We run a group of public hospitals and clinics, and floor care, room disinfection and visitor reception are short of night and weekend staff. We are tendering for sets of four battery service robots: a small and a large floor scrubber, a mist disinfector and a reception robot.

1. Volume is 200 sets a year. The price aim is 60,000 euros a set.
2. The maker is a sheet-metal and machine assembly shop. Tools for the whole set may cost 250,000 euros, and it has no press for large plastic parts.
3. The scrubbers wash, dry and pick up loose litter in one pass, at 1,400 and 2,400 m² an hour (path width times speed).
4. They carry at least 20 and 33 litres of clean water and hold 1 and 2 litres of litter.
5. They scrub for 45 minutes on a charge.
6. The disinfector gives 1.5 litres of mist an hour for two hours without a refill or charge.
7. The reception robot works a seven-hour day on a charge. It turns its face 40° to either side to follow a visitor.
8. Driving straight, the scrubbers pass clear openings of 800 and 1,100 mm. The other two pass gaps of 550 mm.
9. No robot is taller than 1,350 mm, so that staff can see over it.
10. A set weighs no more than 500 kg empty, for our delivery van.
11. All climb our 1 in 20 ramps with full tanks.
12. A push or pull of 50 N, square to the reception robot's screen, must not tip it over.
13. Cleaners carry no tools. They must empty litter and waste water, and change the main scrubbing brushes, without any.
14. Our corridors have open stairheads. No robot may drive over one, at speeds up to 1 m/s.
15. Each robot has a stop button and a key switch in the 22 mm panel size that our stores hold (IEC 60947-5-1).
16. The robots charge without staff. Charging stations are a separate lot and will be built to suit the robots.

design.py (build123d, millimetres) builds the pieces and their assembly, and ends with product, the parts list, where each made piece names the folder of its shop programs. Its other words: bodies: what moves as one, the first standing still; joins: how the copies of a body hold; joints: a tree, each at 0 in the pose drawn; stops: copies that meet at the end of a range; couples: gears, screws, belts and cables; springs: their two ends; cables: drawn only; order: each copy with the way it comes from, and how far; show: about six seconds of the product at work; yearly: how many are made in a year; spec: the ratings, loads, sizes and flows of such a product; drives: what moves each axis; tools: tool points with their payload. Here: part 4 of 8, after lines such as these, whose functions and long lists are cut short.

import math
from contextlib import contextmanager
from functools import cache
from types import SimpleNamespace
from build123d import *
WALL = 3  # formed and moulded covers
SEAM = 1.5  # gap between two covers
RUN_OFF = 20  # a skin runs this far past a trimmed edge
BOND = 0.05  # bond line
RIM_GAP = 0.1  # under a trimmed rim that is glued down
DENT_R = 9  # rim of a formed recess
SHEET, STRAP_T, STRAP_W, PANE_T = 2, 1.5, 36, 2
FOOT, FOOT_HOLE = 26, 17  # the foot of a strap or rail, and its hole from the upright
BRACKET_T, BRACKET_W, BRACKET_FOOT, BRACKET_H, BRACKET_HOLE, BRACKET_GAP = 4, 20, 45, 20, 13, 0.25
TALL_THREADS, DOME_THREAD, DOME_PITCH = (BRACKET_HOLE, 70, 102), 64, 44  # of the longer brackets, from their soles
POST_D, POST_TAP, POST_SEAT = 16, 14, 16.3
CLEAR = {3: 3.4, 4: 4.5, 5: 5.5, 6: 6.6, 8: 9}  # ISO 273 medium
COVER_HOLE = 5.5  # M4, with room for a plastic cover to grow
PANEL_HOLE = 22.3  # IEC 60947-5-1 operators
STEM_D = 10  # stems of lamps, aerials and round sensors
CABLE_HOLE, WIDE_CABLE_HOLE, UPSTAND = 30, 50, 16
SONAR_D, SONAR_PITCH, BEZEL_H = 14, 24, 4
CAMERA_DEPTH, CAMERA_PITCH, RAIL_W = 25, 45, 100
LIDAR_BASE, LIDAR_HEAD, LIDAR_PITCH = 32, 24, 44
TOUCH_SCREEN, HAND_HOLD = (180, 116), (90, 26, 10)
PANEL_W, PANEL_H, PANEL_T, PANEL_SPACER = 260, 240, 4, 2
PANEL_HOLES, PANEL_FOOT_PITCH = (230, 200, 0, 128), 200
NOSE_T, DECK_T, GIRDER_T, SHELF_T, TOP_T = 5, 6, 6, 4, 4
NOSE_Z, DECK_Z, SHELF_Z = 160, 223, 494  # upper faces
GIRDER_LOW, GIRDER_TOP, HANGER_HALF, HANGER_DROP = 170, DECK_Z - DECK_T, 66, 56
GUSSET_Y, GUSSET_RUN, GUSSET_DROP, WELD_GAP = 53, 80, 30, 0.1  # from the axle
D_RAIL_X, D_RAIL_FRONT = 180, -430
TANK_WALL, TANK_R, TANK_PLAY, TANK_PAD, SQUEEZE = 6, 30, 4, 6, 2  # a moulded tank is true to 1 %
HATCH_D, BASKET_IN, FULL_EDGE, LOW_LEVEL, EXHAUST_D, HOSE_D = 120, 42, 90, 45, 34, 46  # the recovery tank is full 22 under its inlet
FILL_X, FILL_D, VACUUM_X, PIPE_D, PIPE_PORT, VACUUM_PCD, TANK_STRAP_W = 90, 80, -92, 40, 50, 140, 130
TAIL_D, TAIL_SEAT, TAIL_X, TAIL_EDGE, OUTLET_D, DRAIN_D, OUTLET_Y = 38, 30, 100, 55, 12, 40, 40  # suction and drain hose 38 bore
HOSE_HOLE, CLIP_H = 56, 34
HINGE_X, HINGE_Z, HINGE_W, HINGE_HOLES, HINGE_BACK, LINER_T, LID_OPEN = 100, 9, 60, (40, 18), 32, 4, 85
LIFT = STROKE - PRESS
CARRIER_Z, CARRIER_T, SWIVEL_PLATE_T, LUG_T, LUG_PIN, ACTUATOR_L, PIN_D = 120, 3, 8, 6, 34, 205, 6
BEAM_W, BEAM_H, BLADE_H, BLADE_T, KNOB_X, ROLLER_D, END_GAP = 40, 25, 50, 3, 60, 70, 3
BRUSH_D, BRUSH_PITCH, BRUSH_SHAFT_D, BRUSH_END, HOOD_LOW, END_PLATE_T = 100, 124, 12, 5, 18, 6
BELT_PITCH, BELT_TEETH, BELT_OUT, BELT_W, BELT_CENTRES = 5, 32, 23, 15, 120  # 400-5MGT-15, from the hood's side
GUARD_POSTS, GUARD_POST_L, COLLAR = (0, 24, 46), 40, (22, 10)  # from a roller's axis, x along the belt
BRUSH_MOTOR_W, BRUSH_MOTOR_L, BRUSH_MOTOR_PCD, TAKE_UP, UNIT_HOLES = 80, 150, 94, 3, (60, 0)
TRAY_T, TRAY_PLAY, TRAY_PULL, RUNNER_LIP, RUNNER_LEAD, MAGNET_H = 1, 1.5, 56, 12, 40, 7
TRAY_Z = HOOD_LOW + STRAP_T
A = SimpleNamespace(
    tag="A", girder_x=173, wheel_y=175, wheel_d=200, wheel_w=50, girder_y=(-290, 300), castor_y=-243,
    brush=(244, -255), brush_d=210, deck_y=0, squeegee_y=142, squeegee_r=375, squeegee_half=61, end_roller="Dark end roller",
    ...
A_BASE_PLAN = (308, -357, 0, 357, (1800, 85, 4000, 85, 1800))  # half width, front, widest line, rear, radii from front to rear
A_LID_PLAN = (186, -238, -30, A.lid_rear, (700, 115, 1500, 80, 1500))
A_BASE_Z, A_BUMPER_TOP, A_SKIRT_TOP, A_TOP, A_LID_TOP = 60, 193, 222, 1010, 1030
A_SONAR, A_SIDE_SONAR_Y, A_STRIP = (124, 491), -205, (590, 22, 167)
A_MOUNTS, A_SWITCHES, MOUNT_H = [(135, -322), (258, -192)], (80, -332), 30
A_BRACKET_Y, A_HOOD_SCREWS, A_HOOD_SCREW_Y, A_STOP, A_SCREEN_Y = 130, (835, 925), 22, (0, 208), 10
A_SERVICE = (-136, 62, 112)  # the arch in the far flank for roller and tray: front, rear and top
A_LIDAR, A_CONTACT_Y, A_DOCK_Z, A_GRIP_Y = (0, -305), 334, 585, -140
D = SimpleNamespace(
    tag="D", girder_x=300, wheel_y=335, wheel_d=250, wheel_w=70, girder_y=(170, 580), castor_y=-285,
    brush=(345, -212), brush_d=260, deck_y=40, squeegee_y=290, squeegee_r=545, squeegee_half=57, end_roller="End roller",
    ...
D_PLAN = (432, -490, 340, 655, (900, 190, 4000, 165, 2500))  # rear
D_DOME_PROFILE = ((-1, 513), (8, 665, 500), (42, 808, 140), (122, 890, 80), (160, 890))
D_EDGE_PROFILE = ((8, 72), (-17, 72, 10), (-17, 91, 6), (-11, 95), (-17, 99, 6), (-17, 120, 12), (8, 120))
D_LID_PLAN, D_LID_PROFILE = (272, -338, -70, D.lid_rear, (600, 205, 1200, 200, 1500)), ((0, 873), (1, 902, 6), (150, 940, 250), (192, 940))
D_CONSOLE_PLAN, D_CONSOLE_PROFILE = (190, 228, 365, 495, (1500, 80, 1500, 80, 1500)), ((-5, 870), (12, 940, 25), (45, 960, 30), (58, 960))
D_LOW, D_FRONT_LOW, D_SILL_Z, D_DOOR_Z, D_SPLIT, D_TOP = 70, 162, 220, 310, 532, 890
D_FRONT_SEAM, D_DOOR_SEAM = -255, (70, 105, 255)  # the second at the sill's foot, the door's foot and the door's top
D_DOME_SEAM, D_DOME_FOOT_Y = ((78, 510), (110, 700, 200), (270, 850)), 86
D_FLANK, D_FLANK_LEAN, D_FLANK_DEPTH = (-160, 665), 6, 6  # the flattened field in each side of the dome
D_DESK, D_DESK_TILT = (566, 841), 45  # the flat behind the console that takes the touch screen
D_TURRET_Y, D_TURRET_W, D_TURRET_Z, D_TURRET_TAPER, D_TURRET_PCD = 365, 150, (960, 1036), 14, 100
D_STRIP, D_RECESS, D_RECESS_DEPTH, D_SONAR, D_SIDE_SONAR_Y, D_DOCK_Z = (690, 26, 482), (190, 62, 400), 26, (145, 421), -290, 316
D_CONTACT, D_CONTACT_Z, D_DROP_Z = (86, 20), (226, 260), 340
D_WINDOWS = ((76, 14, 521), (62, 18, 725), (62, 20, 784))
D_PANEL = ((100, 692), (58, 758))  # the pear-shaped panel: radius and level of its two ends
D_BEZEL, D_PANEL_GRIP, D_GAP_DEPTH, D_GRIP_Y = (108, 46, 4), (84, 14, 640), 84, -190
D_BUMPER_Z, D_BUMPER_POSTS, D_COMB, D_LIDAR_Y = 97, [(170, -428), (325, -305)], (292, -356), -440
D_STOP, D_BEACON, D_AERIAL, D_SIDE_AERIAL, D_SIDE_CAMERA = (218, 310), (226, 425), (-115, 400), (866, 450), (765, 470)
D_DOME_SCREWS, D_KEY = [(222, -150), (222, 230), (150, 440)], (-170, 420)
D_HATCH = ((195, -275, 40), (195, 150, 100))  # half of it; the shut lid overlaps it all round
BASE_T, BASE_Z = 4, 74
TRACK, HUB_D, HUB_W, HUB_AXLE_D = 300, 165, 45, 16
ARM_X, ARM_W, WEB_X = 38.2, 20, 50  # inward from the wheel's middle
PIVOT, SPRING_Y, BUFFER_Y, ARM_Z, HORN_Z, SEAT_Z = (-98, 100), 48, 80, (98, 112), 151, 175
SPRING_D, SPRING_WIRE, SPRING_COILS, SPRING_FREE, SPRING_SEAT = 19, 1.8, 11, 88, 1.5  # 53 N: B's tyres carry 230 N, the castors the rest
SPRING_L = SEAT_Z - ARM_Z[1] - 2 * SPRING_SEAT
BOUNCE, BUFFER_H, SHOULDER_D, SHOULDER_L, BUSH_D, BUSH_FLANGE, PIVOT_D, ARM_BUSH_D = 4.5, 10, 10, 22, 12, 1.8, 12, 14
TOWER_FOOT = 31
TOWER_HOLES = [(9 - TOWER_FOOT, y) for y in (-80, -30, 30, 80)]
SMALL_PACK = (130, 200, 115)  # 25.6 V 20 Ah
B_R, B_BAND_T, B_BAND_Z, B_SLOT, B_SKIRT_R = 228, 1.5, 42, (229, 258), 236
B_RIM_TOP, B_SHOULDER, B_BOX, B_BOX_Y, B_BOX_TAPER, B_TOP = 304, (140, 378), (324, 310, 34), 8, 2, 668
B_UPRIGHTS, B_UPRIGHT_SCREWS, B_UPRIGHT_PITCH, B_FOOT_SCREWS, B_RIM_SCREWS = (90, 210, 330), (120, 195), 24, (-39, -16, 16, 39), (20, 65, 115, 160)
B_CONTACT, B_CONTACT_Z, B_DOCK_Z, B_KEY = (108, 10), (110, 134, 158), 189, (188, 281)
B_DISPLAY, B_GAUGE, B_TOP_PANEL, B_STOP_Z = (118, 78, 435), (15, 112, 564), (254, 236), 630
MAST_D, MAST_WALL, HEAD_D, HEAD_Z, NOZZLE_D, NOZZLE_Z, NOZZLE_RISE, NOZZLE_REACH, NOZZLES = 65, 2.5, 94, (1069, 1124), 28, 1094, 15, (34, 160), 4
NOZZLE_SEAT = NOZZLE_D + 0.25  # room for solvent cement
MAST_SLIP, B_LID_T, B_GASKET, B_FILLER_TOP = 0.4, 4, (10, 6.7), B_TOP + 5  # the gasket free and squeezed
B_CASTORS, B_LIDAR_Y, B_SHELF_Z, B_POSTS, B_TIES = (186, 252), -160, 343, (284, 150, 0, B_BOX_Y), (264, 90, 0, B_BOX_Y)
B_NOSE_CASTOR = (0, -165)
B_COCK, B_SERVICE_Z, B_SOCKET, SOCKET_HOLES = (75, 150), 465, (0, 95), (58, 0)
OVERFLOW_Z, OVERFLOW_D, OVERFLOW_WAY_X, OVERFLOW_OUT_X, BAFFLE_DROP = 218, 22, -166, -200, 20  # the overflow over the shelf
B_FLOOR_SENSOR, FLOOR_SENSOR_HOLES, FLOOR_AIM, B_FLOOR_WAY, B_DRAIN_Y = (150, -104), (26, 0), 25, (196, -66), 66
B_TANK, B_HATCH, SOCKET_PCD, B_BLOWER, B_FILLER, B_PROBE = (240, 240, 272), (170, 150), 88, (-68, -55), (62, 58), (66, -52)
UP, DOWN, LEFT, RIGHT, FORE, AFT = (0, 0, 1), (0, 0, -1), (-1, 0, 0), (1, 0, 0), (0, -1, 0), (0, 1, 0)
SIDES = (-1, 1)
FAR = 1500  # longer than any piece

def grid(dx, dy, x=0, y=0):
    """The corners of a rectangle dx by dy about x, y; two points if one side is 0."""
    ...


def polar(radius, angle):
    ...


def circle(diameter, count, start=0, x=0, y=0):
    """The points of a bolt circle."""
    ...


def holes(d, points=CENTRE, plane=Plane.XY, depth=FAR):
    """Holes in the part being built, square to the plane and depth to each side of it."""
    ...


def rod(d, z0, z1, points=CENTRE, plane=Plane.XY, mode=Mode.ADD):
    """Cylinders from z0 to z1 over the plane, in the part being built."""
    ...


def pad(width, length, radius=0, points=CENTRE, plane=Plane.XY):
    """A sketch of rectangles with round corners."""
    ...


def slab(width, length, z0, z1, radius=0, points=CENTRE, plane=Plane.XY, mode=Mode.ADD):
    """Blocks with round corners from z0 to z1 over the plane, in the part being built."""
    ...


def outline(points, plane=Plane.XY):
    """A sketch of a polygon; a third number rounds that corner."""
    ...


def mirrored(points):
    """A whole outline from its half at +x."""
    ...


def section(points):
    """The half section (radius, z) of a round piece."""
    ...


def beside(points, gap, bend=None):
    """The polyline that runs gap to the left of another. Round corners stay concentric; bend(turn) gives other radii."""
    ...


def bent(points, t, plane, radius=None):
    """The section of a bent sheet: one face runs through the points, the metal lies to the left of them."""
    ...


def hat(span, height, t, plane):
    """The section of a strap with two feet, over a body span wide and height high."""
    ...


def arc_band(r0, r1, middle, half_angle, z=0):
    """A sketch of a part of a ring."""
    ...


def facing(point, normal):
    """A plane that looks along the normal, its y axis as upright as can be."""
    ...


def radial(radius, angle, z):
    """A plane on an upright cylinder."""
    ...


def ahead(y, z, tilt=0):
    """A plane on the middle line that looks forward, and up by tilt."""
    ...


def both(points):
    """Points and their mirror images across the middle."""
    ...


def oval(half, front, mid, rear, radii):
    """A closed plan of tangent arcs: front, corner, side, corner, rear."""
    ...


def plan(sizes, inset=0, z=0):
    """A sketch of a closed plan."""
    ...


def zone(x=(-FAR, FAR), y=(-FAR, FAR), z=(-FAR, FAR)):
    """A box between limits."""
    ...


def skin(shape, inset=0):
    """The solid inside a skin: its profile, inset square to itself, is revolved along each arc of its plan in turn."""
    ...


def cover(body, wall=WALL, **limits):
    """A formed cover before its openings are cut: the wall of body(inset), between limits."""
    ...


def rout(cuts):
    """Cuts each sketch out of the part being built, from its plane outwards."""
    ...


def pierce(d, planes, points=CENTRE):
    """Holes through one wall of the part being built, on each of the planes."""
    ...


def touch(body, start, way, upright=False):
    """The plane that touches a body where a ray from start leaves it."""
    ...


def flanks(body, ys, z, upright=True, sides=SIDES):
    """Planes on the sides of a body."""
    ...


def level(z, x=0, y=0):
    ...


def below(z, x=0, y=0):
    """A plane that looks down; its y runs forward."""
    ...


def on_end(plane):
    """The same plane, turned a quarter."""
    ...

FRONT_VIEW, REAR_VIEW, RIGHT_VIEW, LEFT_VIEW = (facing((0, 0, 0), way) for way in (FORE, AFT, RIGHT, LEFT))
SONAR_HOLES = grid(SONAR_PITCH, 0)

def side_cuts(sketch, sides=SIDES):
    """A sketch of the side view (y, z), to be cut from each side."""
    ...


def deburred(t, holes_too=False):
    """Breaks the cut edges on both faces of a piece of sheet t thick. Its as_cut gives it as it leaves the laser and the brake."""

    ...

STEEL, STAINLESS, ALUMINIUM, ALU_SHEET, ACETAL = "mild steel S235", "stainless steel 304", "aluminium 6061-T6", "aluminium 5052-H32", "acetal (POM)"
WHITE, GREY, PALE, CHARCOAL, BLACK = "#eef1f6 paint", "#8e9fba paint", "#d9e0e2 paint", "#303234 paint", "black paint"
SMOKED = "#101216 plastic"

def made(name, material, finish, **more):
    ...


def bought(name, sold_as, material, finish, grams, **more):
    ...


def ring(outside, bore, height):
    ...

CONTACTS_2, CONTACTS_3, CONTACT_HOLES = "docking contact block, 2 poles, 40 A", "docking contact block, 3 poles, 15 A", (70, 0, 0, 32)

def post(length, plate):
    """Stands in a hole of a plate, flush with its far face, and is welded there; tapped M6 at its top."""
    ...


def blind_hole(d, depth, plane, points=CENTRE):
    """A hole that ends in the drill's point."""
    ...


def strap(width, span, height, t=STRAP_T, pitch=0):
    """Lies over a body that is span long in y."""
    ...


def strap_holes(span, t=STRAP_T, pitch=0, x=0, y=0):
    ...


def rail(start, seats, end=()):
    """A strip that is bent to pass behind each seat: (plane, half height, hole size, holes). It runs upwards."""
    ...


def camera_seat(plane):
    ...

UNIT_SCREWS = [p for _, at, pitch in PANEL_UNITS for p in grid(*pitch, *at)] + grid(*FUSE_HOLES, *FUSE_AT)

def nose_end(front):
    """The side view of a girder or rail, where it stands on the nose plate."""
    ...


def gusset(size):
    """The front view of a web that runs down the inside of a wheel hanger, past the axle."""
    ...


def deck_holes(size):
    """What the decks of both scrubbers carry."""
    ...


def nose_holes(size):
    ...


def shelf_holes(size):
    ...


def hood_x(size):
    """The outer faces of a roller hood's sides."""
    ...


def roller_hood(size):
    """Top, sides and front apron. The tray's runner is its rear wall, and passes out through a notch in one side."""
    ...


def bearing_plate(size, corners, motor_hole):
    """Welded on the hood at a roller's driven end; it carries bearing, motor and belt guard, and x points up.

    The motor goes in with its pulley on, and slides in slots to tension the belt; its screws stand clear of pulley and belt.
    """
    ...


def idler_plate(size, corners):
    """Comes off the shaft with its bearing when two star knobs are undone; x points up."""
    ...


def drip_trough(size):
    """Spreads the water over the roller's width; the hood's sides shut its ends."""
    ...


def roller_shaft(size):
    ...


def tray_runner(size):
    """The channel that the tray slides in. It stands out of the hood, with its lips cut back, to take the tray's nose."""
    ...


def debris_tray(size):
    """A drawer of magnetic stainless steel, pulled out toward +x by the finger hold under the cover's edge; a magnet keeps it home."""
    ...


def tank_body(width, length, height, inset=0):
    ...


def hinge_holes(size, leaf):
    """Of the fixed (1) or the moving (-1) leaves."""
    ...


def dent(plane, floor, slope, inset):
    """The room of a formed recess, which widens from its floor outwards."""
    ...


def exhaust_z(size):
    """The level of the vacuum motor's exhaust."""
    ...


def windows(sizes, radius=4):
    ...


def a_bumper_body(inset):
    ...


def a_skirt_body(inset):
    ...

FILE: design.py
def a_service_cuts():
    front, rear, top = A_SERVICE
    return side_cuts(pad(rear - front, 2 * (top - A_BASE_Z), 12, [((front + rear) / 2, A_BASE_Z)]), [A.tray_side])


def a_bumper_cuts():
    """The top flange clears lidar and brush motors."""
    return [(level(A_BUMPER_TOP - 8), outline(mirrored([(42, -344, 5), (42, -303, 5), (276, -292, 25), (276, -218, 8), (238, -212, 8), (238, 30)])))]


@made("A bumper", "ABS", GREY)
def make_a_bumper():
    with BuildPart() as part:
        add(cover(a_bumper_body, y=(-FAR, -8), z=(A_BASE_Z, FAR)))
        rout(a_bumper_cuts() + a_service_cuts())
        pierce(CLEAR[6], [level(A_BUMPER_TOP)], both(A_MOUNTS))
        pierce(8, [touch(a_bumper_body(0), (180, 0, A_STRIP[2] + 4), FORE)])
    return part.part

@bought("A bumper edge", "rubber edge profile 6 x 7, cut to 1070", "rubber EPDM", "black rubber", 49)
def make_a_bumper_edge():
    with BuildPart() as part:
        extrude(plan(A_BASE_PLAN, -3, A_BASE_Z), amount=6, dir=DOWN)
        fillet(part.edges().group_by(Axis.Z)[0], 3)
        extrude(plan(A_BASE_PLAN, 4, A_BASE_Z), amount=6, dir=DOWN, mode=Mode.SUBTRACT)
        split(bisect_by=Plane.XZ.offset(8))
        rout(a_service_cuts())
    return part.part


def light_strip(body, width, height, z):
    with BuildPart() as part:
        extrude(pad(width, height, height / 2, [(0, z)], FRONT_VIEW.offset(200)), amount=FAR)
        add(body(-WALL), mode=Mode.INTERSECT)
        add(body(-BOND), mode=Mode.SUBTRACT)
    return part.part


@bought("A light strip", "flexible LED light strip 24 V 6 W, opal, 22 wide, self-adhesive", "PVC", "#ece6ff plastic", 70)
def make_a_light_strip():
    return light_strip(a_bumper_body, *A_STRIP)


def a_skirt_cuts():
    return [(level(A_SKIRT_TOP - 6), pad(536, 652, 82)), (REAR_VIEW.offset(300), pad(400, 140, 20, [(0, A_BASE_Z)]))]


def a_skirt_seats():
    z = DECK_Z - DECK_T - BRACKET_HOLE
    return flanks(a_skirt_body(0), [40], z) + [touch(a_skirt_body(0), (side * 110, 0, z), AFT, upright=True) for side in SIDES]


@made("A rear skirt", "ABS", GREY)
def make_a_rear_skirt():
    with BuildPart() as part:
        add(cover(a_skirt_body, y=(SEAM, FAR), z=(A_BASE_Z, FAR)))
        rout(a_skirt_cuts() + a_service_cuts())
        pierce(COVER_HOLE, a_skirt_seats())
    return part.part


def a_lid_body(inset):
    return skin((oval(*A_LID_PLAN), ((0, A.top_z - RUN_OFF), (1, A.top_z + 12, 6), (48, A_LID_TOP, 60), (70, A_LID_TOP))), inset)


def a_lid_cuts():
    screen = pad(TOUCH_SCREEN[0] - 12, TOUCH_SCREEN[1] - 12, 5, [(0, A_SCREEN_Y)])
    return [(level(A.top_z), screen), (level(A.top_z), pad(*HAND_HOLD, [(0, A_GRIP_Y)]))]


@made("A lid", "ABS", GREY)
def make_a_lid():
    with BuildPart() as part:
        add(cover(a_lid_body, z=(A.top_z + LINER_T + RIM_GAP, FAR)))
        rout(a_lid_cuts())
    return part.part


# ================================================================ D: frame and roller deck
@made("D deck", STEEL, BLACK)
@deburred(DECK_T)
def make_d_deck():
    with BuildPart() as part:
        extrude(plan(D_PLAN, 14), amount=DECK_T, dir=DOWN)
        deck_holes(D)
        slab(160, 200, -FAR, FAR, 10, both([(D_PLAN[0] + 4, D.wheel_y)]), mode=Mode.SUBTRACT)
        slab(2 * BRUSH_MOTOR_L + 24, 96, -FAR, FAR, 10, [(side * hood_x(D), D.deck_y + y) for side, y in D.rollers.values()], mode=Mode.SUBTRACT)  # for the raised roller motors
        holes(48, both([D.brush]))
        holes(4, grid(*CONTACT_HOLES), level(0, 0, D_PLAN[1]))
    return part.part


@made("D nose plate", STEEL, BLACK)
@deburred(NOSE_T)
def make_d_nose_plate():
    with BuildPart() as part:
        extrude(plan(D_PLAN, 14), amount=NOSE_T, dir=DOWN)
        split(bisect_by=Plane.XZ.offset(185))
        nose_holes(D)
        holes(CABLE_HOLE, [(0, D_LIDAR_Y + 55)])
    return part.part


@made("D rail", STEEL, BLACK)
@deburred(GIRDER_T)
def make_d_rail():
    """Runs from the nose to the axle beam, inboard of the roller motors; in the side view."""
    rear = D.wheel_y + GUSSET_Y - GIRDER_T / 2 - WELD_GAP
    with BuildPart() as part:
        extrude(outline([*nose_end(D_RAIL_FRONT), (rear, GIRDER_LOW), (rear, GIRDER_TOP)]), amount=GIRDER_T)
        slab(GIRDER_T + 0.4, GIRDER_TOP - NOSE_Z, 0, GIRDER_T, 0, [(D.castor_y, NOSE_Z)], mode=Mode.SUBTRACT)
    return part.part


@made("D wheel gusset", STEEL, BLACK)
def make_d_wheel_gusset():
    """Ties a hanger to the rail, ahead of the gearbox."""
    with BuildPart() as part:
        extrude(outline([(D_RAIL_X + WELD_GAP, GIRDER_LOW), *gusset(D), (D_RAIL_X + WELD_GAP, GIRDER_TOP)]), amount=GIRDER_T / 2, both=True)
    return part.part


@made("D cross web", STEEL, BLACK)
def make_d_cross_web():
    """Halved into the rails over the castor; it makes one beam of nose plate and deck."""
    height = GIRDER_TOP - NOSE_Z
    with BuildPart() as part:
        slab(2 * D.girder_x, height, -GIRDER_T / 2, GIRDER_T / 2, 6)
        slab(GIRDER_T + 0.4, height, -GIRDER_T, GIRDER_T, 0, grid(2 * D_RAIL_X - GIRDER_T, 0, 0, height / 2), mode=Mode.SUBTRACT)
    return part.part


@made("D bumper plate", STEEL, BLACK)
@deburred(SHELF_T)
def make_d_bumper_plate():
    with BuildPart() as part:
        extrude(plan(D_PLAN), amount=SHELF_T, dir=DOWN)
        extrude(plan(D_PLAN, 92), amount=SHELF_T, dir=DOWN, mode=Mode.SUBTRACT)
        split(bisect_by=Plane.XZ.offset(5 - D_FRONT_SEAM))
        holes(CLEAR[3], grid(LIDAR_PITCH, 0, 0, D_LIDAR_Y))
    return part.part


@made("D gap curtain", "rubber NR", "black rubber")
def make_d_gap_curtain():
    """Shuts the lidar's gap at its back."""
    with BuildPart() as part:
        extrude(plan(D_PLAN, D_GAP_DEPTH), amount=NOSE_Z - NOSE_T - D_BUMPER_Z - 1, dir=UP)
        extrude(plan(D_PLAN, D_GAP_DEPTH + BLADE_T), amount=FAR, dir=UP, mode=Mode.SUBTRACT)
        for side, end in zip(SIDES, flanks(d_body(D_GAP_DEPTH), [D_FRONT_SEAM - 6], D_BUMPER_Z)):
            split(bisect_by=Plane(end.origin, z_dir=end.x_dir * -side))
        slab(90, FAR, 0, 22, mode=Mode.SUBTRACT)  # cables
    return part.part


@made("D brush comb", STAINLESS, "stainless steel")
def make_d_brush_comb():
    """A pin that strips threads off the side brush."""
    with BuildPart() as part:
        rod(12, -72, 0)
    return part.part


@made("D shelf", STEEL, BLACK)
def make_d_shelf():
    with BuildPart() as part:
        extrude(plan(D_PLAN, 14), amount=SHELF_T, dir=DOWN)
        shelf_holes(D)
    return part.part


D_TOP_WAYS = [(0, D_TURRET_Y), (-95, 385)]


@made("D top plate", STEEL, BLACK)
@deburred(TOP_T)
def make_d_top_plate():
    with BuildPart() as part:
        extrude(outline(mirrored([(225, -305, 80), (252, 100), (250, 470, 30)])), amount=-TOP_T)
        extrude(outline(mirrored(D_HATCH)), amount=-TOP_T, mode=Mode.SUBTRACT)
        holes(CLEAR[6], D.top_posts)
        holes(4, hinge_holes(D, 1) + both(D_DOME_SCREWS))
        holes(PANEL_HOLE, [D_STOP, D_BEACON])
        holes(WIDE_CABLE_HOLE, D_TOP_WAYS)
        holes(POST_SEAT, D_TURRET_POSTS)
        holes(COVER_HOLE, both([D.stay]))
    return part.part


@made("D turret post", STEEL, BLACK)
def make_d_turret_post():
    return post(D_TURRET_Z[1] - WALL - D.top_z, TOP_T)


D_CAMERAS = (ahead(-483, D_WINDOWS[0][2]), ahead(-452, D_WINDOWS[1][2] + 2, -12), ahead(-442, D_WINDOWS[2][2]))


@made("D camera rail", STEEL, BLACK)
def make_d_camera_rail():
    back = D_CAMERAS[0].origin.Y + CAMERA_DEPTH
    return rail([(back + FOOT, SHELF_Z), (back, SHELF_Z)], [camera_seat(camera) for camera in D_CAMERAS])


@made("D roller hood", STAINLESS, BLACK)
@deburred(CARRIER_T)
def make_d_roller_hood():
    """The litter passes over the rollers, meets the rear wall and falls into the tray."""
    front = D.hood_y[0]
    with BuildPart() as part:
        add(roller_hood(D))
        rout(side_cuts(outline([(front, HOOD_LOW), (front + 26, HOOD_LOW), (front, HOOD_LOW + 26)])))  # clear of the side brushes
    return part.part


@made("D tray runner", STAINLESS, BLACK)
@deburred(STRAP_T)
def make_d_tray_runner():
    return tray_runner(D)


@made("D bearing plate", STAINLESS, BLACK)
def make_d_bearing_plate():
    top = BELT_CENTRES + 46
    return bearing_plate(D, [(-20, -43, 8), (top, -43, 8), (top, 43, 8), (-20, 43, 8)], 58)


@made("D idler plate", STAINLESS, "stainless steel")
def make_d_idler_plate():
    low = HOOD_LOW - BRUSH_D / 2
    return idler_plate(D, [(low, -56, 8), (62, -56, 8), (62, 56, 8), (low, 56, 8)])


@made("D belt guard", STAINLESS, "stainless steel")
def make_d_belt_guard():
    """A folded pan over belt and pulleys: its outer face is z = 0, with the roller's axis at the origin; x points up."""
    low, high, half, depth = HOOD_LOW - BRUSH_D / 2, BELT_CENTRES + 46, 44, GUARD_POST_L - 1
    with BuildPart() as part:
        extrude(bent([(low, depth), (low, 0), (high, 0), (high, depth)], STRAP_T, Plane.XZ), amount=half - 4, both=True)
        extrude(bent(mirrored([(-half, depth), (-half, 0)]), STRAP_T, Plane.YZ.offset(low + 4)), amount=high - low - 8)
        holes(CLEAR[5], grid(*GUARD_POSTS))
    return part.part


@made("D drip trough", STAINLESS, BLACK)
def make_d_drip_trough():
    return drip_trough(D)


@made("D roller shaft", STAINLESS, "stainless steel")
def make_d_roller_shaft():
    return roller_shaft(D)


@bought("Shaft washer", "large washer 5.3 x 15 x 1.2, ISO 7093, A2", STAINLESS, "stainless steel", 1.5)
def make_shaft_washer():
    return ring(15, 5.3, 1.2)


@made("D debris tray", "stainless steel 430", "stainless steel")
@deburred(TRAY_T, holes_too=True)
def make_d_debris_tray():
    return debris_tray(D)


# ================================================================ D: covers
def d_body(inset):
    return skin((oval(*D_PLAN), ((0, D_LOW - RUN_OFF), (0, D_SPLIT + RUN_OFF))), inset)


D_RECESS_FLOOR = ahead(D_PLAN[1] + D_RECESS_DEPTH, D_RECESS[2])


@cache
def d_front_body(inset):
    with BuildPart() as part:
        add(d_body(inset))
        add(dent(D_RECESS_FLOOR, pad(*D_RECESS[:2], D_RECESS[1] / 2 - 1), 35, inset), mode=Mode.SUBTRACT)
        fillet(part.edges(Select.NEW), DENT_R - inset)
    return part.part


def d_seats(ys, z, sides=SIDES, threads=(BRACKET_HOLE,)):
    return [seat for height in threads for seat in flanks(d_body(0), ys, z + height, sides=sides)]


D_FRONT_SCREWS, D_SIDE_SCREWS, D_REAR_SCREWS = [-275], [-170, D.deck_y], {DECK_Z: [165, 490], SHELF_Z: [290, 490]}
D_SKIRT_SCREWS, D_ARCH_SCREWS = [-170, D.deck_y], [185]  # clear of the rollers' way out


def d_side_seats(sides=SIDES):
    """Two rows of screws in each of a door, a sill and a skirt."""
    (low, middle, high), under = TALL_THREADS, DECK_Z - DECK_T
    door = d_seats(D_SIDE_SCREWS, SHELF_Z, sides) + d_seats(D_SIDE_SCREWS, DECK_Z, sides, [high])
    skirt = d_seats(D_SKIRT_SCREWS, under, sides, [-low, -high]) + d_seats(D_ARCH_SCREWS, under, sides, [-low])
    return {"door": door, "sill": d_seats(D_SIDE_SCREWS, DECK_Z, sides, [low, middle]), "skirt": skirt}


def d_sonars():
    return [touch(d_body(0), (x, 0, z), FORE) for x, z in both([D_SONAR])]


def d_side_sonars():
    return [on_end(plane) for plane in flanks(d_body(0), [D_SIDE_SONAR_Y], D_SONAR[1])]


def d_drop_sensors():
    return flanks(d_body(0), [D_SIDE_SONAR_Y], D_DROP_Z)


def d_front_cuts():
    return windows(D_WINDOWS[:1], 6) + windows([(D_CONTACT[0] + 2, D_CONTACT[1] + 2, z) for z in D_CONTACT_Z], 9)


@made("D front panel", "ABS", CHARCOAL)
def make_d_front_panel():
    with BuildPart() as part:
        add(cover(d_front_body, y=(-FAR, D_FRONT_SEAM - SEAM), z=(D_FRONT_LOW, D_SPLIT - SEAM)))
        rout(d_front_cuts())
        pierce(SONAR_D, d_sonars() + d_side_sonars(), SONAR_HOLES)
        pierce(STEM_D, d_drop_sensors())
        pierce(STEM_D, [ahead(D_PLAN[1], z) for z in (D_DOCK_Z, D_STRIP[2] - 4)])
        pierce(COVER_HOLE, d_seats(D_FRONT_SCREWS, DECK_Z) + d_seats(D_FRONT_SCREWS, SHELF_Z))
    return part.part


@made("D recess pane", "acrylic", SMOKED)
def make_d_recess_pane():
    with BuildPart() as part:
        slab(D_RECESS[0] - 12, D_RECESS[1] - 12, 0, PANE_T, D_RECESS[1] / 2)
    return part.part


@bought("D light strip", "flexible LED light strip 24 V 8 W, opal, 26 wide, self-adhesive", "PVC", "#f0eeff plastic", 90)
def make_d_light_strip():
    return light_strip(d_body, *D_STRIP)


def d_seam_cut(away):
    """The seam along the skirts' top and slanting up behind sills and doors: what lies behind (1) or ahead of (-1) it."""
    sill, low, high = D_DOOR_SEAM
    top = (high + (high - low) / 5, D_SPLIT + (D_SPLIT - D_DOOR_Z) / 5)
    edge = beside([(D.wheel_y, D_SILL_Z), (sill, D_SILL_Z), (low, D_DOOR_Z, 20), top], away * SEAM)
    return outline([*edge, (D.wheel_y, edge[-1][1])] if away > 0 else [*edge, (0, edge[-1][1]), (0, 0), (D.wheel_y, 0)])


def d_arch():
    return pad(D.wheel_d + 20, 2 * D.wheel_d + 20, D.wheel_d, [(D.wheel_y, 0)])


def d_side(rear, z):
    """A side panel, from the front seam to y = rear."""
    (seam,) = flanks(d_body(0), [D_FRONT_SEAM + SEAM], D_DOOR_Z, sides=[1])
    with BuildPart() as part:
        add(cover(d_body, x=(0, FAR), y=(D_FRONT_SEAM, rear), z=z))
        split(bisect_by=Plane(seam.origin, z_dir=seam.x_dir))
        rout([(seam.offset(-RUN_OFF), outline([(18, 0), (18, 14, 4), (78, 14, 4), (90, 0)]))])  # the door's finger notch
    return part.part


@made("D right door", "ABS", CHARCOAL)
def make_d_right_door():
    with BuildPart() as part:
        add(d_side(D_DOOR_SEAM[2], (D_DOOR_Z + SEAM, D_SPLIT - SEAM)))
        rout(side_cuts(d_seam_cut(1), [1]))
        pierce(COVER_HOLE, d_side_seats([1])["door"])
    return part.part


def other_side(piece):
    with BuildPart() as part:
        add(piece)
        mirror(about=Plane.YZ, mode=Mode.REPLACE)
    return part.part


@made("D left door", "ABS", CHARCOAL)
def make_d_left_door():
    return other_side(make_d_right_door())


@made("D right sill", "ABS", CHARCOAL)
def make_d_right_sill():
    with BuildPart() as part:
        add(d_side(D_DOOR_SEAM[1], (D_SILL_Z + SEAM, D_DOOR_Z - SEAM)))
        rout(side_cuts(d_seam_cut(1), [1]))
        pierce(COVER_HOLE, d_side_seats([1])["sill"])
    return part.part


@made("D left sill", "ABS", CHARCOAL)
def make_d_left_sill():
    return other_side(make_d_right_sill())


@made("D right skirt", "ABS", CHARCOAL)
def make_d_right_skirt():
    """Reaches to the wheel's arch; the rollers are changed with it off."""
    with BuildPart() as part:
        add(d_side(D.wheel_y, (D_LOW, D_SILL_Z - SEAM)))
        rout(side_cuts(d_arch(), [1]))
        pierce(COVER_HOLE, d_side_seats([1])["skirt"])
    return part.part


@made("D left skirt", "ABS", CHARCOAL)
def make_d_left_skirt():
    """The tray comes out through a notch ahead of the wheel's arch"""
    with BuildPart() as part:
        add(other_side(make_d_right_skirt()))
        rout(side_cuts(pad(D.tray[0] + 56, 2 * (TRAY_Z + D.tray[1] + LIFT + 8), 8, [(D.deck_y + D.tray_y + 20, 0)]), [D.tray_side]))
    return part.part


def d_rear_cuts():
    vents = pad(200, 8, 4, [(0, 280 + 18 * k) for k in range(5)])  # they face the blank back of the control cover
    squeegee = pad(480, 140, 20, [(0, D_LOW)])
    return side_cuts(d_seam_cut(-1)) + side_cuts(d_arch()) + [(REAR_VIEW.offset(560), sketch) for sketch in (squeegee, vents)]


def d_rear_seats():
    """Of the key switch and the drain hose's grommet"""
    return [touch(d_body(0), (x, 0, z), AFT) for x, z in (D_KEY, D.drain_exit)]


@made("D rear panel", "ABS", CHARCOAL)
def make_d_rear_panel():
    with BuildPart() as part:
        add(cover(d_body, y=(D_DOOR_SEAM[0], FAR), z=(D_LOW, D_SPLIT - SEAM)))
        rout(d_rear_cuts())
        for d, seat in zip((PANEL_HOLE, HOSE_HOLE), d_rear_seats()):
            pierce(d, [seat])
        pierce(COVER_HOLE, [plane for z, ys in D_REAR_SCREWS.items() for plane in d_seats(ys, z)])
    return part.part


@bought("D safety edge", "pressure-sensitive safety edge, twin-bead rubber profile 48 x 23, 2 NC", "rubber EPDM", "#26282a rubber", 750)
def make_d_safety_edge():
    with BuildPart() as part:
        add(skin((oval(*D_PLAN), D_EDGE_PROFILE)))
        split(bisect_by=Plane.XZ.offset(3 - D_FRONT_SEAM))
        extrude(plan(D_PLAN, 6), amount=FAR, dir=UP, mode=Mode.SUBTRACT)
        extrude(plan(D_PLAN, 0, D_BUMPER_Z), amount=SHELF_T, dir=DOWN, mode=Mode.SUBTRACT)
    return part.part


def d_dome_body(inset):
    return skin((oval(*D_PLAN), D_DOME_PROFILE), inset)


def flattened(planes, inset):
    """The dome, with a shallow flat on each of the planes."""
    with BuildPart() as part:
        add(d_dome_body(inset))
        for plane in planes:
            split(bisect_by=plane.offset(-inset), keep=Keep.BOTTOM)
    return part.part


D_DESK_PLANE = facing((0, *D_DESK), (0, *polar(1, D_DESK_TILT)))


@cache
def d_front_dome_body(inset):
    level_part, rise = polar(1, D_FLANK_LEAN)
    seats = flanks(d_dome_body(0), D_FLANK[:1], D_FLANK[1])
    return flattened([facing(seat.offset(-D_FLANK_DEPTH).origin, seat.z_dir * level_part + Vector(UP) * rise) for seat in seats], inset)


@cache
def d_rear_dome_body(inset):
    return flattened([D_DESK_PLANE], inset)


def d_dome_seam_cuts(away):
    """The seam between the dome's two parts: what lies behind (1) or ahead of (-1) it."""
    edge = beside([*D_DOME_SEAM, (D_DOME_SEAM[-1][0], D_TOP + 20)], away * SEAM / 2)
    far = D_DOME_SEAM[-1][0] + 40 if away > 0 else D_DOME_SEAM[0][0] - 40
    return side_cuts(outline([*edge, (far, edge[-1][1]), (far, edge[0][1])]))


def d_dome_seam_top():
    """What lies ahead of the same seam across the top, seen from above."""
    return [(level(D_DOME_SEAM[-1][1]), pad(670, 20, 0, [(0, D_DOME_SEAM[-1][0] + SEAM / 2 - 10)]))]


def d_dome_cuts():
    return windows(D_WINDOWS[1:]) + d_dome_seam_cuts(1) + [(level(D_TOP - 8), outline(mirrored(D_HATCH)))]


def d_rear_dome_cuts():
    vents = pad(220, 8, 4, [(0, 580 + 18 * k) for k in range(3)])  # the vacuum motor's cooling air
    hose = pad(HOSE_D + 12, HOSE_D + 12, 24, [(-TAIL_X, SHELF_Z + D.tank[2] - TAIL_EDGE)])
    screen = pad(TOUCH_SCREEN[0] - 12, (TOUCH_SCREEN[1] - 9) * D_DESK_PLANE.z_dir.Z, 4, [(0, D_DESK_PLANE.offset(-WALL / 2).origin.Y)])
    console = pad(270, 120, 20, [(0, D_TURRET_Y)])
    return [(REAR_VIEW.offset(560), sketch) for sketch in (vents, hose)] + [(level(D_DESK[1] - 60), sketch) for sketch in (screen, console)]


def d_dome_feet():
    """The seats of the brackets that join the dome's parts at the foot of their seam."""
    return flanks(d_dome_body(0), [D_DOME_FOOT_Y], SHELF_Z + DOME_THREAD)


def d_dome_foot_screws(away):
    """In the front (-1) or the rear (1) part."""
    return [facing(seat.from_local_coords((side * away * DOME_PITCH / 2, 0, 0.2)), seat.z_dir) for side, seat in zip(SIDES, d_dome_feet())]


def d_vent_seat():
    return touch(d_dome_body(0), (VACUUM_X, 0, exhaust_z(D) - 60), AFT)


def d_clip_seat():
    return touch(d_dome_body(0), (D.drain_clip[0], 0, D.drain_clip[1]), AFT)


def d_side_cameras():
    return flanks(d_dome_body(0), D_SIDE_CAMERA[1:], D_SIDE_CAMERA[0], False)


def d_side_aerial():
    return flanks(d_dome_body(0), D_SIDE_AERIAL[1:], D_SIDE_AERIAL[0], False, [1])


@made("D dome", "ABS", PALE)
def make_d_dome():
    with BuildPart() as part:
        add(cover(d_front_dome_body, y=(-FAR, D_DOME_SEAM[-1][0] - SEAM / 2), z=(D_SPLIT, FAR)))
        rout(d_dome_cuts())
        top = [level(D_TOP)]
        pierce(COVER_HOLE, top, both([*D_DOME_SCREWS[:2], D.stay]) + hinge_holes(D, 1) + hinge_holes(D, -1))
        pierce(COVER_HOLE, d_dome_foot_screws(-1))
        pierce(14, top, D.top_posts[:2])
    return part.part


@made("D rear dome", "ABS", PALE)
def make_d_rear_dome():
    with BuildPart() as part:
        add(cover(d_rear_dome_body, y=(D_DOME_SEAM[0][0], FAR), z=(D_SPLIT, FAR)))
        rout(d_dome_seam_cuts(-1) + d_rear_dome_cuts())
        top = [level(D_TOP)]
        pierce(COVER_HOLE, top, both(D_DOME_SCREWS[2:]))
        pierce(COVER_HOLE, [*d_dome_foot_screws(1), d_clip_seat()])
        pierce(14, top, D.top_posts[2:])
        pierce(PANEL_HOLE, top, [D_STOP])
        pierce(STEM_D, [level(D_TOP, *D_BEACON), *d_side_cameras(), *d_side_aerial()])
        pierce(EXHAUST_D, [d_vent_seat()])
    return part.part


def d_panel_body(inset):
    return d_dome_body(inset - PANE_T - BOND)


def d_panel_outline():
    (low, z0), (high, z1) = D_PANEL
    lean = math.degrees(math.asin((low - high) / (z1 - z0)))
    with BuildSketch() as sketch:
        with BuildLine():
            foot = CenterArc((0, z0), low, 180 - lean, 180 + 2 * lean)
            head = CenterArc((0, z1), high, lean, 180 - 2 * lean)
            Line(foot @ 1, head @ 0)
            Line(head @ 1, foot @ 0)
        make_face()
    return sketch.sketch


def d_bezel(inset):
    """The room of the raised oval round the panel's lower window."""
    (width, height, rise), z = D_BEZEL, D_WINDOWS[1][2]
    with BuildPart() as part:
        extrude(pad(width - 2 * inset, height - 2 * inset, height, [(0, z)], FRONT_VIEW.offset(450)), amount=40, taper=10)
        add(d_panel_body(inset - rise), mode=Mode.INTERSECT)
    return part.part


def d_panel_cuts():
    return windows([*D_WINDOWS[1:], D_PANEL_GRIP])


@made("D sensor panel", "ABS", PALE)
def make_d_sensor_panel():
    with BuildPart() as part:
        extrude(FRONT_VIEW * d_panel_outline(), amount=FAR, dir=FORE)
        add(d_panel_body(0), mode=Mode.INTERSECT)
        add(d_bezel(0))
        add([d_panel_body(PANE_T), d_bezel(PANE_T)], mode=Mode.SUBTRACT)
        rout(d_panel_cuts())
    return part.part


def d_lid_body(inset):
    return skin((oval(*D_LID_PLAN), D_LID_PROFILE), inset)


def d_lid_cuts():
    return [(level(D_TOP), pad(*HAND_HOLD, [(0, D_GRIP_Y)]))]


def d_grip_seat():
    under = touch(d_lid_body(WALL), (0, D_GRIP_Y, D_TOP), UP)
    return Plane(under.origin, RIGHT, under.z_dir).offset(-0.5)


@made("D lid", "ABS", PALE)
def make_d_lid():
    with BuildPart() as part:
        add(cover(d_lid_body, z=(D_TOP + LINER_T + RIM_GAP, FAR)))
        rout(d_lid_cuts())
    return part.part


def d_console_body(inset):
    return skin((oval(*D_CONSOLE_PLAN), D_CONSOLE_PROFILE), inset)


D_TURRET_POSTS = circle(D_TURRET_PCD, 2, 45, 0, D_TURRET_Y)


@made("D console", "ABS", PALE)
def make_d_console():
    """Hangs on the turret; the seam under its rim takes up the height of both."""
    with BuildPart() as part:
        add(cover(d_console_body, z=(D_TOP + SEAM, FAR)))
        holes(POST_D + 1, [*D_TURRET_POSTS, (0, D_TURRET_Y)])
        holes(STEM_D, [D_AERIAL])
    return part.part


def d_turret_body(inset):
    low, high = D_TURRET_Z
    grown = RUN_OFF * math.tan(math.radians(D_TURRET_TAPER)) - inset / math.cos(math.radians(D_TURRET_TAPER))
    with BuildPart() as part:
        extrude(pad(D_TURRET_W + 2 * grown, D_TURRET_W + 2 * grown, 36 + grown, [(0, D_TURRET_Y)], level(low - RUN_OFF)), amount=high - low + RUN_OFF - inset, taper=D_TURRET_TAPER)
        fillet(part.edges().group_by(Axis.Z)[-1], 7 - inset)
    return part.part


@made("D turret", "ABS", PALE)
def make_d_turret():
    with BuildPart() as part:
        add(cover(d_turret_body, z=(D_TURRET_Z[0], FAR)))
        holes(CLEAR[6], D_TURRET_POSTS)
        holes(POST_D + 1, [(0, D_TURRET_Y)])
    return part.part


# ================================================================ sprung hub motors of B and C
@made("Swing arm", ALUMINIUM, "aluminium")
def make_swing_arm():
    """In the side view, about its middle plane."""
    (y, z), (low, high), axle = PIVOT, ARM_Z, HUB_D / 2
    belly = [(y - 12, z - 12, 10), (-45, z - 12, 12), (-14, axle - 16, 12), (14, axle - 16, 12), (40, low, 12)]
    horn = [(BUFFER_Y + 10, low, 2), (BUFFER_Y + 10, HORN_Z, 2), (BUFFER_Y - 6, HORN_Z, 2), (BUFFER_Y - 10, high, 7)]
    with BuildPart() as part:
        extrude(outline([*belly, *horn, (y - 12, high, 10)]), amount=ARM_W / 2, both=True)
        holes(ARM_BUSH_D, [PIVOT])
        holes(HUB_AXLE_D, [(0, axle)])
        top = Plane((0, high, 0), RIGHT, AFT)
        holes(8, plane=top, depth=high - axle)
        blind_hole(7.9, 6, top, [(SPRING_Y, 0)])
    return part.part


@made("Spring tower", STEEL, "zinc steel")
def make_spring_tower():
    """The web's outer face is x = 0. It serves on either side."""
    seat = WEB_X - ARM_X
    with BuildPart() as part:
        extrude(bent([(-TOWER_FOOT, BASE_Z), (0, BASE_Z), (0, SEAT_Z), (seat + 12, SEAT_Z)], BASE_T, Plane.XZ), amount=12 - PIVOT[0], both=True)
        holes(10, both([PIVOT]), Plane.YZ)
        slab(32, 34, 0, HUB_D / 2 + 25, mode=Mode.SUBTRACT)  # for the axle's nut, and the cable that leaves the hollow axle
        holes(7.9, grid(0, 2 * SPRING_Y, seat))
        holes(4, grid(0, 2 * BUFFER_Y, seat))
        holes(CLEAR[4], TOWER_HOLES)
    return part.part


@made("Spring guide", ACETAL, "white plastic")
def make_spring_guide():
    """The spring stands on its flange, and so keeps it in its hole."""
    with BuildPart() as part:
        revolve(section([(0, -4), (3.6, -4), (4, -3.4), (4, 0), (7.8, 0), (SPRING_D / 2, 0.8), (SPRING_D / 2, SPRING_SEAT), (7, SPRING_SEAT), (7, 7), (5, 20), (0, 20)]))
    return part.part


@made("Wheel spring", "spring steel", "zinc steel")
def make_wheel_spring():
    return ring(SPRING_D, SPRING_D - 2 * SPRING_WIRE, SPRING_L)


@made("Soft wheel spring", "spring steel", "blackened steel")
def make_soft_wheel_spring():
    return ring(SPRING_D, SPRING_D - 2 * SPRING_WIRE, SPRING_L)


@made("Small battery strap", STAINLESS, "stainless steel")
def make_small_battery_strap():
    return strap(STRAP_W, *SMALL_PACK[1:])


STAND_SPAN = 150
STAND_HOLES = (STAND_SPAN + 2 * FOOT_HOLE, 0)


def base_holes(castors, lidar_y):
    """What the base plates of B and C carry."""
    x = TRACK / 2
    slab(HUB_W + 9, HUB_D + 10, -FAR, FAR, 6, both([(x, 0)]), mode=Mode.SUBTRACT)
    slab(2 * WEB_X - 40, 84, -FAR, FAR, 4, both([(x - 20, 0)]), mode=Mode.SUBTRACT)
    slab(28, 34, -FAR, FAR, 4, both([(x - WEB_X + 2, 0)]), mode=Mode.SUBTRACT)
    holes(4, both([(x - WEB_X + u, v) for u, v in TOWER_HOLES]))
    holes(4, both([(x - ARM_X, BUFFER_Y)]))
    holes(10, castors)
    holes(4, strap_holes(SMALL_PACK[1]) + grid(*STAND_HOLES, 0, lidar_y))


def lidar_stand(slot):
    with BuildPart() as part:
        extrude(hat(STAND_SPAN, slot - LIDAR_BASE - BASE_Z - SHEET, SHEET, Plane.XZ), amount=12, both=True)
        holes(CLEAR[4], grid(*STAND_HOLES))
        holes(CLEAR[3], grid(LIDAR_PITCH, 0))
    return part.part


# ================================================================ B: base
B_DECK_Z = B_SLOT[1] + TOP_T
B_LID_Z = B_SHELF_Z + B_TANK[2] + B_GASKET[1] + B_LID_T
B_INSIDE = B_R - B_BAND_T
UPRIGHT_W = 40
UPRIGHT_R = math.sqrt(B_INSIDE**2 - UPRIGHT_W**2 / 4) - BOND

B_WAYS = [*both([(35, 160)]), (OVERFLOW_WAY_X, B_BOX_Y)]


@made("B base plate", STEEL, BLACK)
@deburred(BASE_T)
def make_b_base_plate():
    with BuildPart() as part:
        rod(2 * B_INSIDE - 4, -BASE_T, 0)
        base_holes([B_NOSE_CASTOR, *grid(*B_CASTORS)], B_LIDAR_Y)
        holes(3, both(grid(*FLOOR_SENSOR_HOLES, *B_FLOOR_SENSOR)))
        holes(OUTLET_D, both([B_FLOOR_WAY]))
        holes(PANEL_HOLE, [(OVERFLOW_OUT_X, B_BOX_Y)])
        holes(4, grid(*CONTACT_HOLES), level(0, 0, -B_R))
    return part.part


@made("B upright", STEEL, BLACK)
def make_b_upright():
    """Carries the deck and joins two bands; its outer face is z = 0."""
    with BuildPart() as part:
        extrude(bent([(B_SLOT[1], -FOOT), (B_SLOT[1], 0), (BASE_Z, 0), (BASE_Z, -FOOT)], TOP_T, Plane.YZ), amount=UPRIGHT_W / 2, both=True)
        holes(4, both([(B_UPRIGHT_PITCH / 2, z) for z in B_UPRIGHT_SCREWS]))
        holes(4, plane=Plane((0, B_SLOT[1], -FOOT_HOLE - 1), RIGHT, AFT), depth=TOP_T)
    return part.part


@made("B lidar stand", STEEL, BLACK)
def make_b_lidar_stand():
    return lidar_stand(B_SLOT[0])


@made("B slot floor", "ABS", "black plastic")
def make_b_slot_floor():
    """Shuts the base under the lidar's gap."""
    with BuildPart() as part:
        rod(2 * B_INSIDE - 14, 0, PANE_T)
        split(bisect_by=Plane.XZ.offset(20))
        holes(CLEAR[3], grid(LIDAR_PITCH, 0, 0, B_LIDAR_Y))
        holes(10, grid(*STAND_HOLES, 0, B_LIDAR_Y))
        holes(70, [polar(UPRIGHT_R, angle) for angle in B_UPRIGHTS])
    return part.part


def b_band_seats():
    """The screws of a band that faces forward: along its foot, and into the uprights at its ends."""
    foot = [radial(B_R, 270 + angle, BASE_Z - BASE_T - BRACKET_HOLE) for angle in B_FOOT_SCREWS]
    ends = [(radial(B_R - 0.15, 270 + side * 60, z), side) for side in SIDES for z in B_UPRIGHT_SCREWS]
    return foot, [facing(plane.from_local_coords((-side * B_UPRIGHT_PITCH / 2, 0)), plane.z_dir) for plane, side in ends]


def b_band(top):
    foot, ends = b_band_seats()
    with BuildPart() as part:
        extrude(arc_band(B_INSIDE, B_R, 270, 59.9, B_BAND_Z), amount=top - B_BAND_Z, dir=UP)
        pierce(COVER_HOLE, foot + [facing(plane.origin, (plane.origin.X, plane.origin.Y, 0)) for plane in ends])
    return part.part


@made("B front band", ALU_SHEET, WHITE)
@deburred(B_BAND_T)
def make_b_front_band():
    half = math.degrees(math.asin((B_CONTACT[0] / 2 + 2) / B_R))
    with BuildPart() as part:
        add(b_band(B_SLOT[0]))
        for z in B_CONTACT_Z:
            extrude(arc_band(B_R - 5, B_R + 5, 270, half, z), amount=B_CONTACT[1] / 2 + 1.5, both=True, mode=Mode.SUBTRACT)
        pierce(STEM_D + 0.1, [ahead(-B_R, B_DOCK_Z)])
    return part.part


@made("B side band", ALU_SHEET, WHITE, inside=BLACK)
@deburred(B_BAND_T)
def make_b_side_band():
    return b_band(B_SLOT[1] - SEAM)


@made("B drain band", ALU_SHEET, WHITE, inside=BLACK)
@deburred(B_BAND_T)
def make_b_drain_band():
    """The side band that takes the drain cock at its rear end, so that no hose hangs on the housing"""
    with BuildPart() as part:
        add(make_b_side_band.as_cut())
        pierce(PANEL_HOLE, [radial(B_R, B_COCK[0] - 120, B_COCK[1])])
    return part.part


@bought("B skirt", "pressure-sensitive safety edge, rubber profile 16 x 10, joined to a ring, 1 NC", "rubber EPDM", "black rubber", 230)
def make_b_skirt():
    with BuildPart() as part:
        revolve(section([(B_R - 3, B_BAND_Z - 8), (B_SKIRT_R, B_BAND_Z - 8, 5), (B_SKIRT_R, B_BAND_Z + 8, 5), (B_R, B_BAND_Z + 8), (B_R, B_BAND_Z), (B_R - 3, B_BAND_Z)]))
    return part.part


@made("B deck", STEEL, BLACK)
@deburred(TOP_T)
def make_b_deck():
    with BuildPart() as part:
        rod(2 * B_R - 12, -TOP_T, 0)
        holes(CLEAR[4], [polar(UPRIGHT_R - FOOT_HOLE - 1, angle) for angle in B_UPRIGHTS])
        holes(4, grid(*PANEL_HOLES), level(0, 0, -PANEL_H / 2))
        holes(8, UNIT_SCREWS, level(0, 0, -PANEL_H / 2))  # room for the screws' tips
        holes(WIDE_CABLE_HOLE, B_WAYS)
        holes(POST_SEAT, grid(*B_POSTS))
    return part.part


# ================================================================ B: tank and mist path
@made("B shelf post", STEEL, BLACK)
def make_b_shelf_post():
    return post(B_SHELF_Z - SHEET - B_DECK_Z, TOP_T)


@made("B tie post", STEEL, BLACK)
def make_b_tie_post():
    return post(B_LID_Z - B_LID_T - B_SHELF_Z, SHEET)


B_SHELF_HALF = B_TANK[1] / 2 + SHEET + TANK_PLAY
B_SOCKET_SEAT = facing((B_SOCKET[0], B_SHELF_HALF, B_SOCKET[1]), AFT)


@made("B shelf", STEEL, BLACK)
def make_b_shelf():
    """An ear of its rear rim holds the housing's socket behind the service hatch."""
    end, rim, ear = B_POSTS[0] / 2 + 8, 36, B_SOCKET[1] + 10
    with BuildPart() as part:
        extrude(bent([(-B_SHELF_HALF, rim), (-B_SHELF_HALF, -SHEET), (B_SHELF_HALF, -SHEET), (B_SHELF_HALF, ear)], SHEET, Plane.YZ), amount=end, both=True)
        extrude(outline(mirrored([(end, -SHEET), (end, rim), (70, rim, 10), (40, ear, 8)]), Plane.XZ), amount=FAR, both=True, mode=Mode.INTERSECT)
        holes(CLEAR[6], grid(*B_POSTS[:2]))
        holes(POST_SEAT, grid(*B_TIES[:2]))
        slab(32, 52, -SHEET, 0, 10, [(0, B_DRAIN_Y + 10)], mode=Mode.SUBTRACT)
        slab(62, 32, -SHEET, 0, 14, [(-end, 0)], mode=Mode.SUBTRACT)  # overflow hose
        holes(3, grid(*SOCKET_HOLES), B_SOCKET_SEAT, SHEET)
    return part.part


@made("B drip gutter", STEEL, BLACK)
def make_b_drip_gutter():
    """Welded under the shelf's slot; it falls to the rear, and sheds a leak behind the control panel."""
    floor = Plane((0, B_DRAIN_Y, -21), RIGHT, (0, *polar(1, 176)))
    with BuildPart() as part:
        extrude(bent(mirrored([(-22, 40), (-22, 0)]), SHEET, floor), amount=100, both=True)
        add(zone(z=(-FAR, -SHEET)), mode=Mode.INTERSECT)
        slab(FAR, FAR, B_DRAIN_Y - B_SHELF_HALF, 26, plane=floor, mode=Mode.INTERSECT)
    return part.part


def b_tank_cuts():
    return [(level(B_TANK[2] - 2 * TANK_WALL), pad(*B_HATCH, 8))]


B_OVERFLOW_SEAT = facing((-B_TANK[0] / 2, 0, OVERFLOW_Z), LEFT)


@made("B tank", "HDPE", "#dfe8ee plastic")
def make_b_tank():
    """9 l stand 200 over the shelf, and the overflow begins at 210; the atomiser's rim floats 25 higher, and the baffle hangs at 257."""
    with BuildPart() as part:
        add(tank_body(*B_TANK))
        add(tank_body(*B_TANK, TANK_WALL), mode=Mode.SUBTRACT)
        rout(b_tank_cuts())
        pierce(OUTLET_D, [below(0, 0, B_DRAIN_Y)])
        pierce(OVERFLOW_D, [B_OVERFLOW_SEAT])
    return part.part


@made("B tank gasket", "foam", "black rubber")
def make_b_tank_gasket():
    """Closed-cell EPDM."""
    with BuildPart() as part:
        slab(B_HATCH[0] + 20, B_HATCH[1] + 20, 0, B_GASKET[0], 18)
        slab(*B_HATCH, 0, B_GASKET[0], 8, mode=Mode.SUBTRACT)
    return part.part


@made("B tank lid", "stainless steel 316", "stainless steel")
def make_b_tank_lid():
    with BuildPart() as part:
        slab(B_TIES[0] + 20, B_HATCH[1] + 36, -B_LID_T, 0, 30)
        holes(CLEAR[6], grid(*B_TIES[:2]))
        holes(MAST_D - 9)
        holes(4, circle(SOCKET_PCD, 4, 45))
        holes(30, [B_BLOWER, B_FILLER])
        holes(3, grid(50, 0, *B_BLOWER))
        holes(PANEL_HOLE, [B_PROBE])
        holes(OUTLET_D, [(-B_FILLER[0], B_FILLER[1])])  # the atomiser's cable
    return part.part


@made("B splash baffle", "stainless steel 316", "stainless steel")
def make_b_splash_baffle():
    with BuildPart() as part:
        extrude(hat(76, BAFFLE_DROP, STRAP_T, Plane.YZ), amount=34, both=True)
    return part.part


@made("B mast socket", "PVC", "grey plastic")
def make_b_mast_socket():
    r = MAST_D / 2 + BOND
    with BuildPart() as part:
        revolve(section([(r - 4.5, 0), (49, 0), (49, 6), (r + 5, 6), (r + 5, 36), (r + 1, 36), (r, 35), (r, 6), (r - 4.5, 6)]))
        holes(CLEAR[4], circle(SOCKET_PCD, 4, 45))
    return part.part


@made("B filler neck", "PVC", "grey plastic")
def make_b_filler_neck():
    return ring(PIPE_D, PIPE_D - 6, B_FILLER_TOP - B_LID_Z)


# ================================================================ B: housing and mast
@cache
def b_housing_body(inset):
    foot = B_RIM_TOP - 20
    shoulder = beside([(B_R + 0.4, B_SLOT[1] - RUN_OFF), (B_R - 1, B_RIM_TOP, 10), B_SHOULDER], inset)
    with BuildPart() as part:
        extrude(pad(B_BOX[0] - 2 * inset, B_BOX[1] - 2 * inset, B_BOX[2] - inset, [(0, B_BOX_Y)], level(foot)), amount=B_TOP - inset - foot, taper=B_BOX_TAPER)
        fillet(part.edges().group_by(Axis.Z)[-1], 12 - inset)
        revolve(section([(0, shoulder[0][1]), *shoulder, (0, shoulder[-1][1])]))
        fillet([edge for edge in part.edges(Select.NEW) if edge.center().Z > B_RIM_TOP], 14 + inset)
    return part.part


def b_housing_cuts():
    with BuildSketch() as service:  # the housing's plug is reached through it
        with Locations((0, B_SERVICE_Z)):
            Circle(HATCH_D / 2)
    return [(REAR_VIEW, service.sketch)] + windows([(B_DISPLAY[0] - 12, B_DISPLAY[1] - 11, B_DISPLAY[2]), (B_GAUGE[0] - 7, B_GAUGE[1] - 10, B_GAUGE[2])])


def b_wall(z, way=FORE):
    return touch(b_housing_body(0), (0, 0, z), way)


def b_rim(angle, z, upright=False):
    return touch(b_housing_body(0), (0, 0, z), (*polar(1, angle), 0), upright)


def b_rim_seats():
    return [b_rim(angle, B_DECK_Z + BRACKET_HOLE, True) for angle in B_RIM_SCREWS]


@made("B housing", "ABS", WHITE)
def make_b_housing():
    with BuildPart() as part:
        add(cover(b_housing_body, z=(B_SLOT[1], FAR)))
        rout(b_housing_cuts())
        top = [level(B_TOP, 0, B_BOX_Y)]
        pierce(MAST_D + 2, top)
        pierce(PIPE_PORT, top, [B_FILLER])
        pierce(PANEL_HOLE, [b_wall(B_STOP_Z, AFT), b_rim(*B_KEY)])
        pierce(COVER_HOLE, b_rim_seats())
    return part.part


@made("B top panel", "acrylic", SMOKED)
def make_b_top_panel():
    with BuildPart() as part:
        slab(*B_TOP_PANEL, 0, PANE_T, 12)
        holes(MAST_D + 2)
        holes(PIPE_PORT, [B_FILLER])
    return part.part


@made("B gauge window", "acrylic", SMOKED)
def make_b_gauge_window():
    with BuildPart() as part:
        slab(*B_GAUGE[:2], 0, PANE_T, B_GAUGE[0] / 2)
    return part.part


@made("B mast collar", "PVC", "white plastic")
def make_b_mast_collar():
    """Steadies the mast, and slides off it with the housing."""
    r = (MAST_D + MAST_SLIP) / 2
    with BuildPart() as part:
        revolve(section([(r, 0), (48, 0), (48, 5), (40, 25), (r, 25)]))
    return part.part


MAST_Z = (B_LID_Z + 6, HEAD_Z[0] + 14)
HEAD_PINS = [radial(42, angle, HEAD_Z[0] + 7) for angle in (90, 210, 330)]  # set screws through head and mast


@made("B mast", "PVC", "white plastic")
def make_b_mast():
    with BuildPart() as part:
        rod(MAST_D, *MAST_Z)
        holes(MAST_D - 2 * MAST_WALL)
        for plane in HEAD_PINS:
            holes(4, plane=plane, depth=20)
    return part.part


def nozzle_axes():
    flat, rise = polar(1, NOZZLE_RISE)
    return [facing((0, 0, NOZZLE_Z), (*polar(flat, 360 * k / NOZZLES), rise)) for k in range(NOZZLES)]


@made("B nozzle head", "PVC", "white plastic")
def make_b_nozzle_head():
    r, seat, (low, high) = HEAD_D / 2, (MAST_D + MAST_SLIP) / 2, HEAD_Z
    inside = [(0, high - 5), (28, high - 5), (28, MAST_Z[1]), (seat, MAST_Z[1]), (seat, low)]
    with BuildPart() as part:
        revolve(section([*inside, (r - 9, low), (r, low + 12), (r, high - 2), (r - 2, high), (0, high)]))
        for plane in nozzle_axes():
            blind_hole(NOZZLE_SEAT, 24, plane.offset(NOZZLE_REACH[0] + 24))
            rod(NOZZLE_D - 6, 18, r, plane=plane, mode=Mode.SUBTRACT)
        for plane in HEAD_PINS:
            holes(4, plane=plane, depth=20)
    return part.part
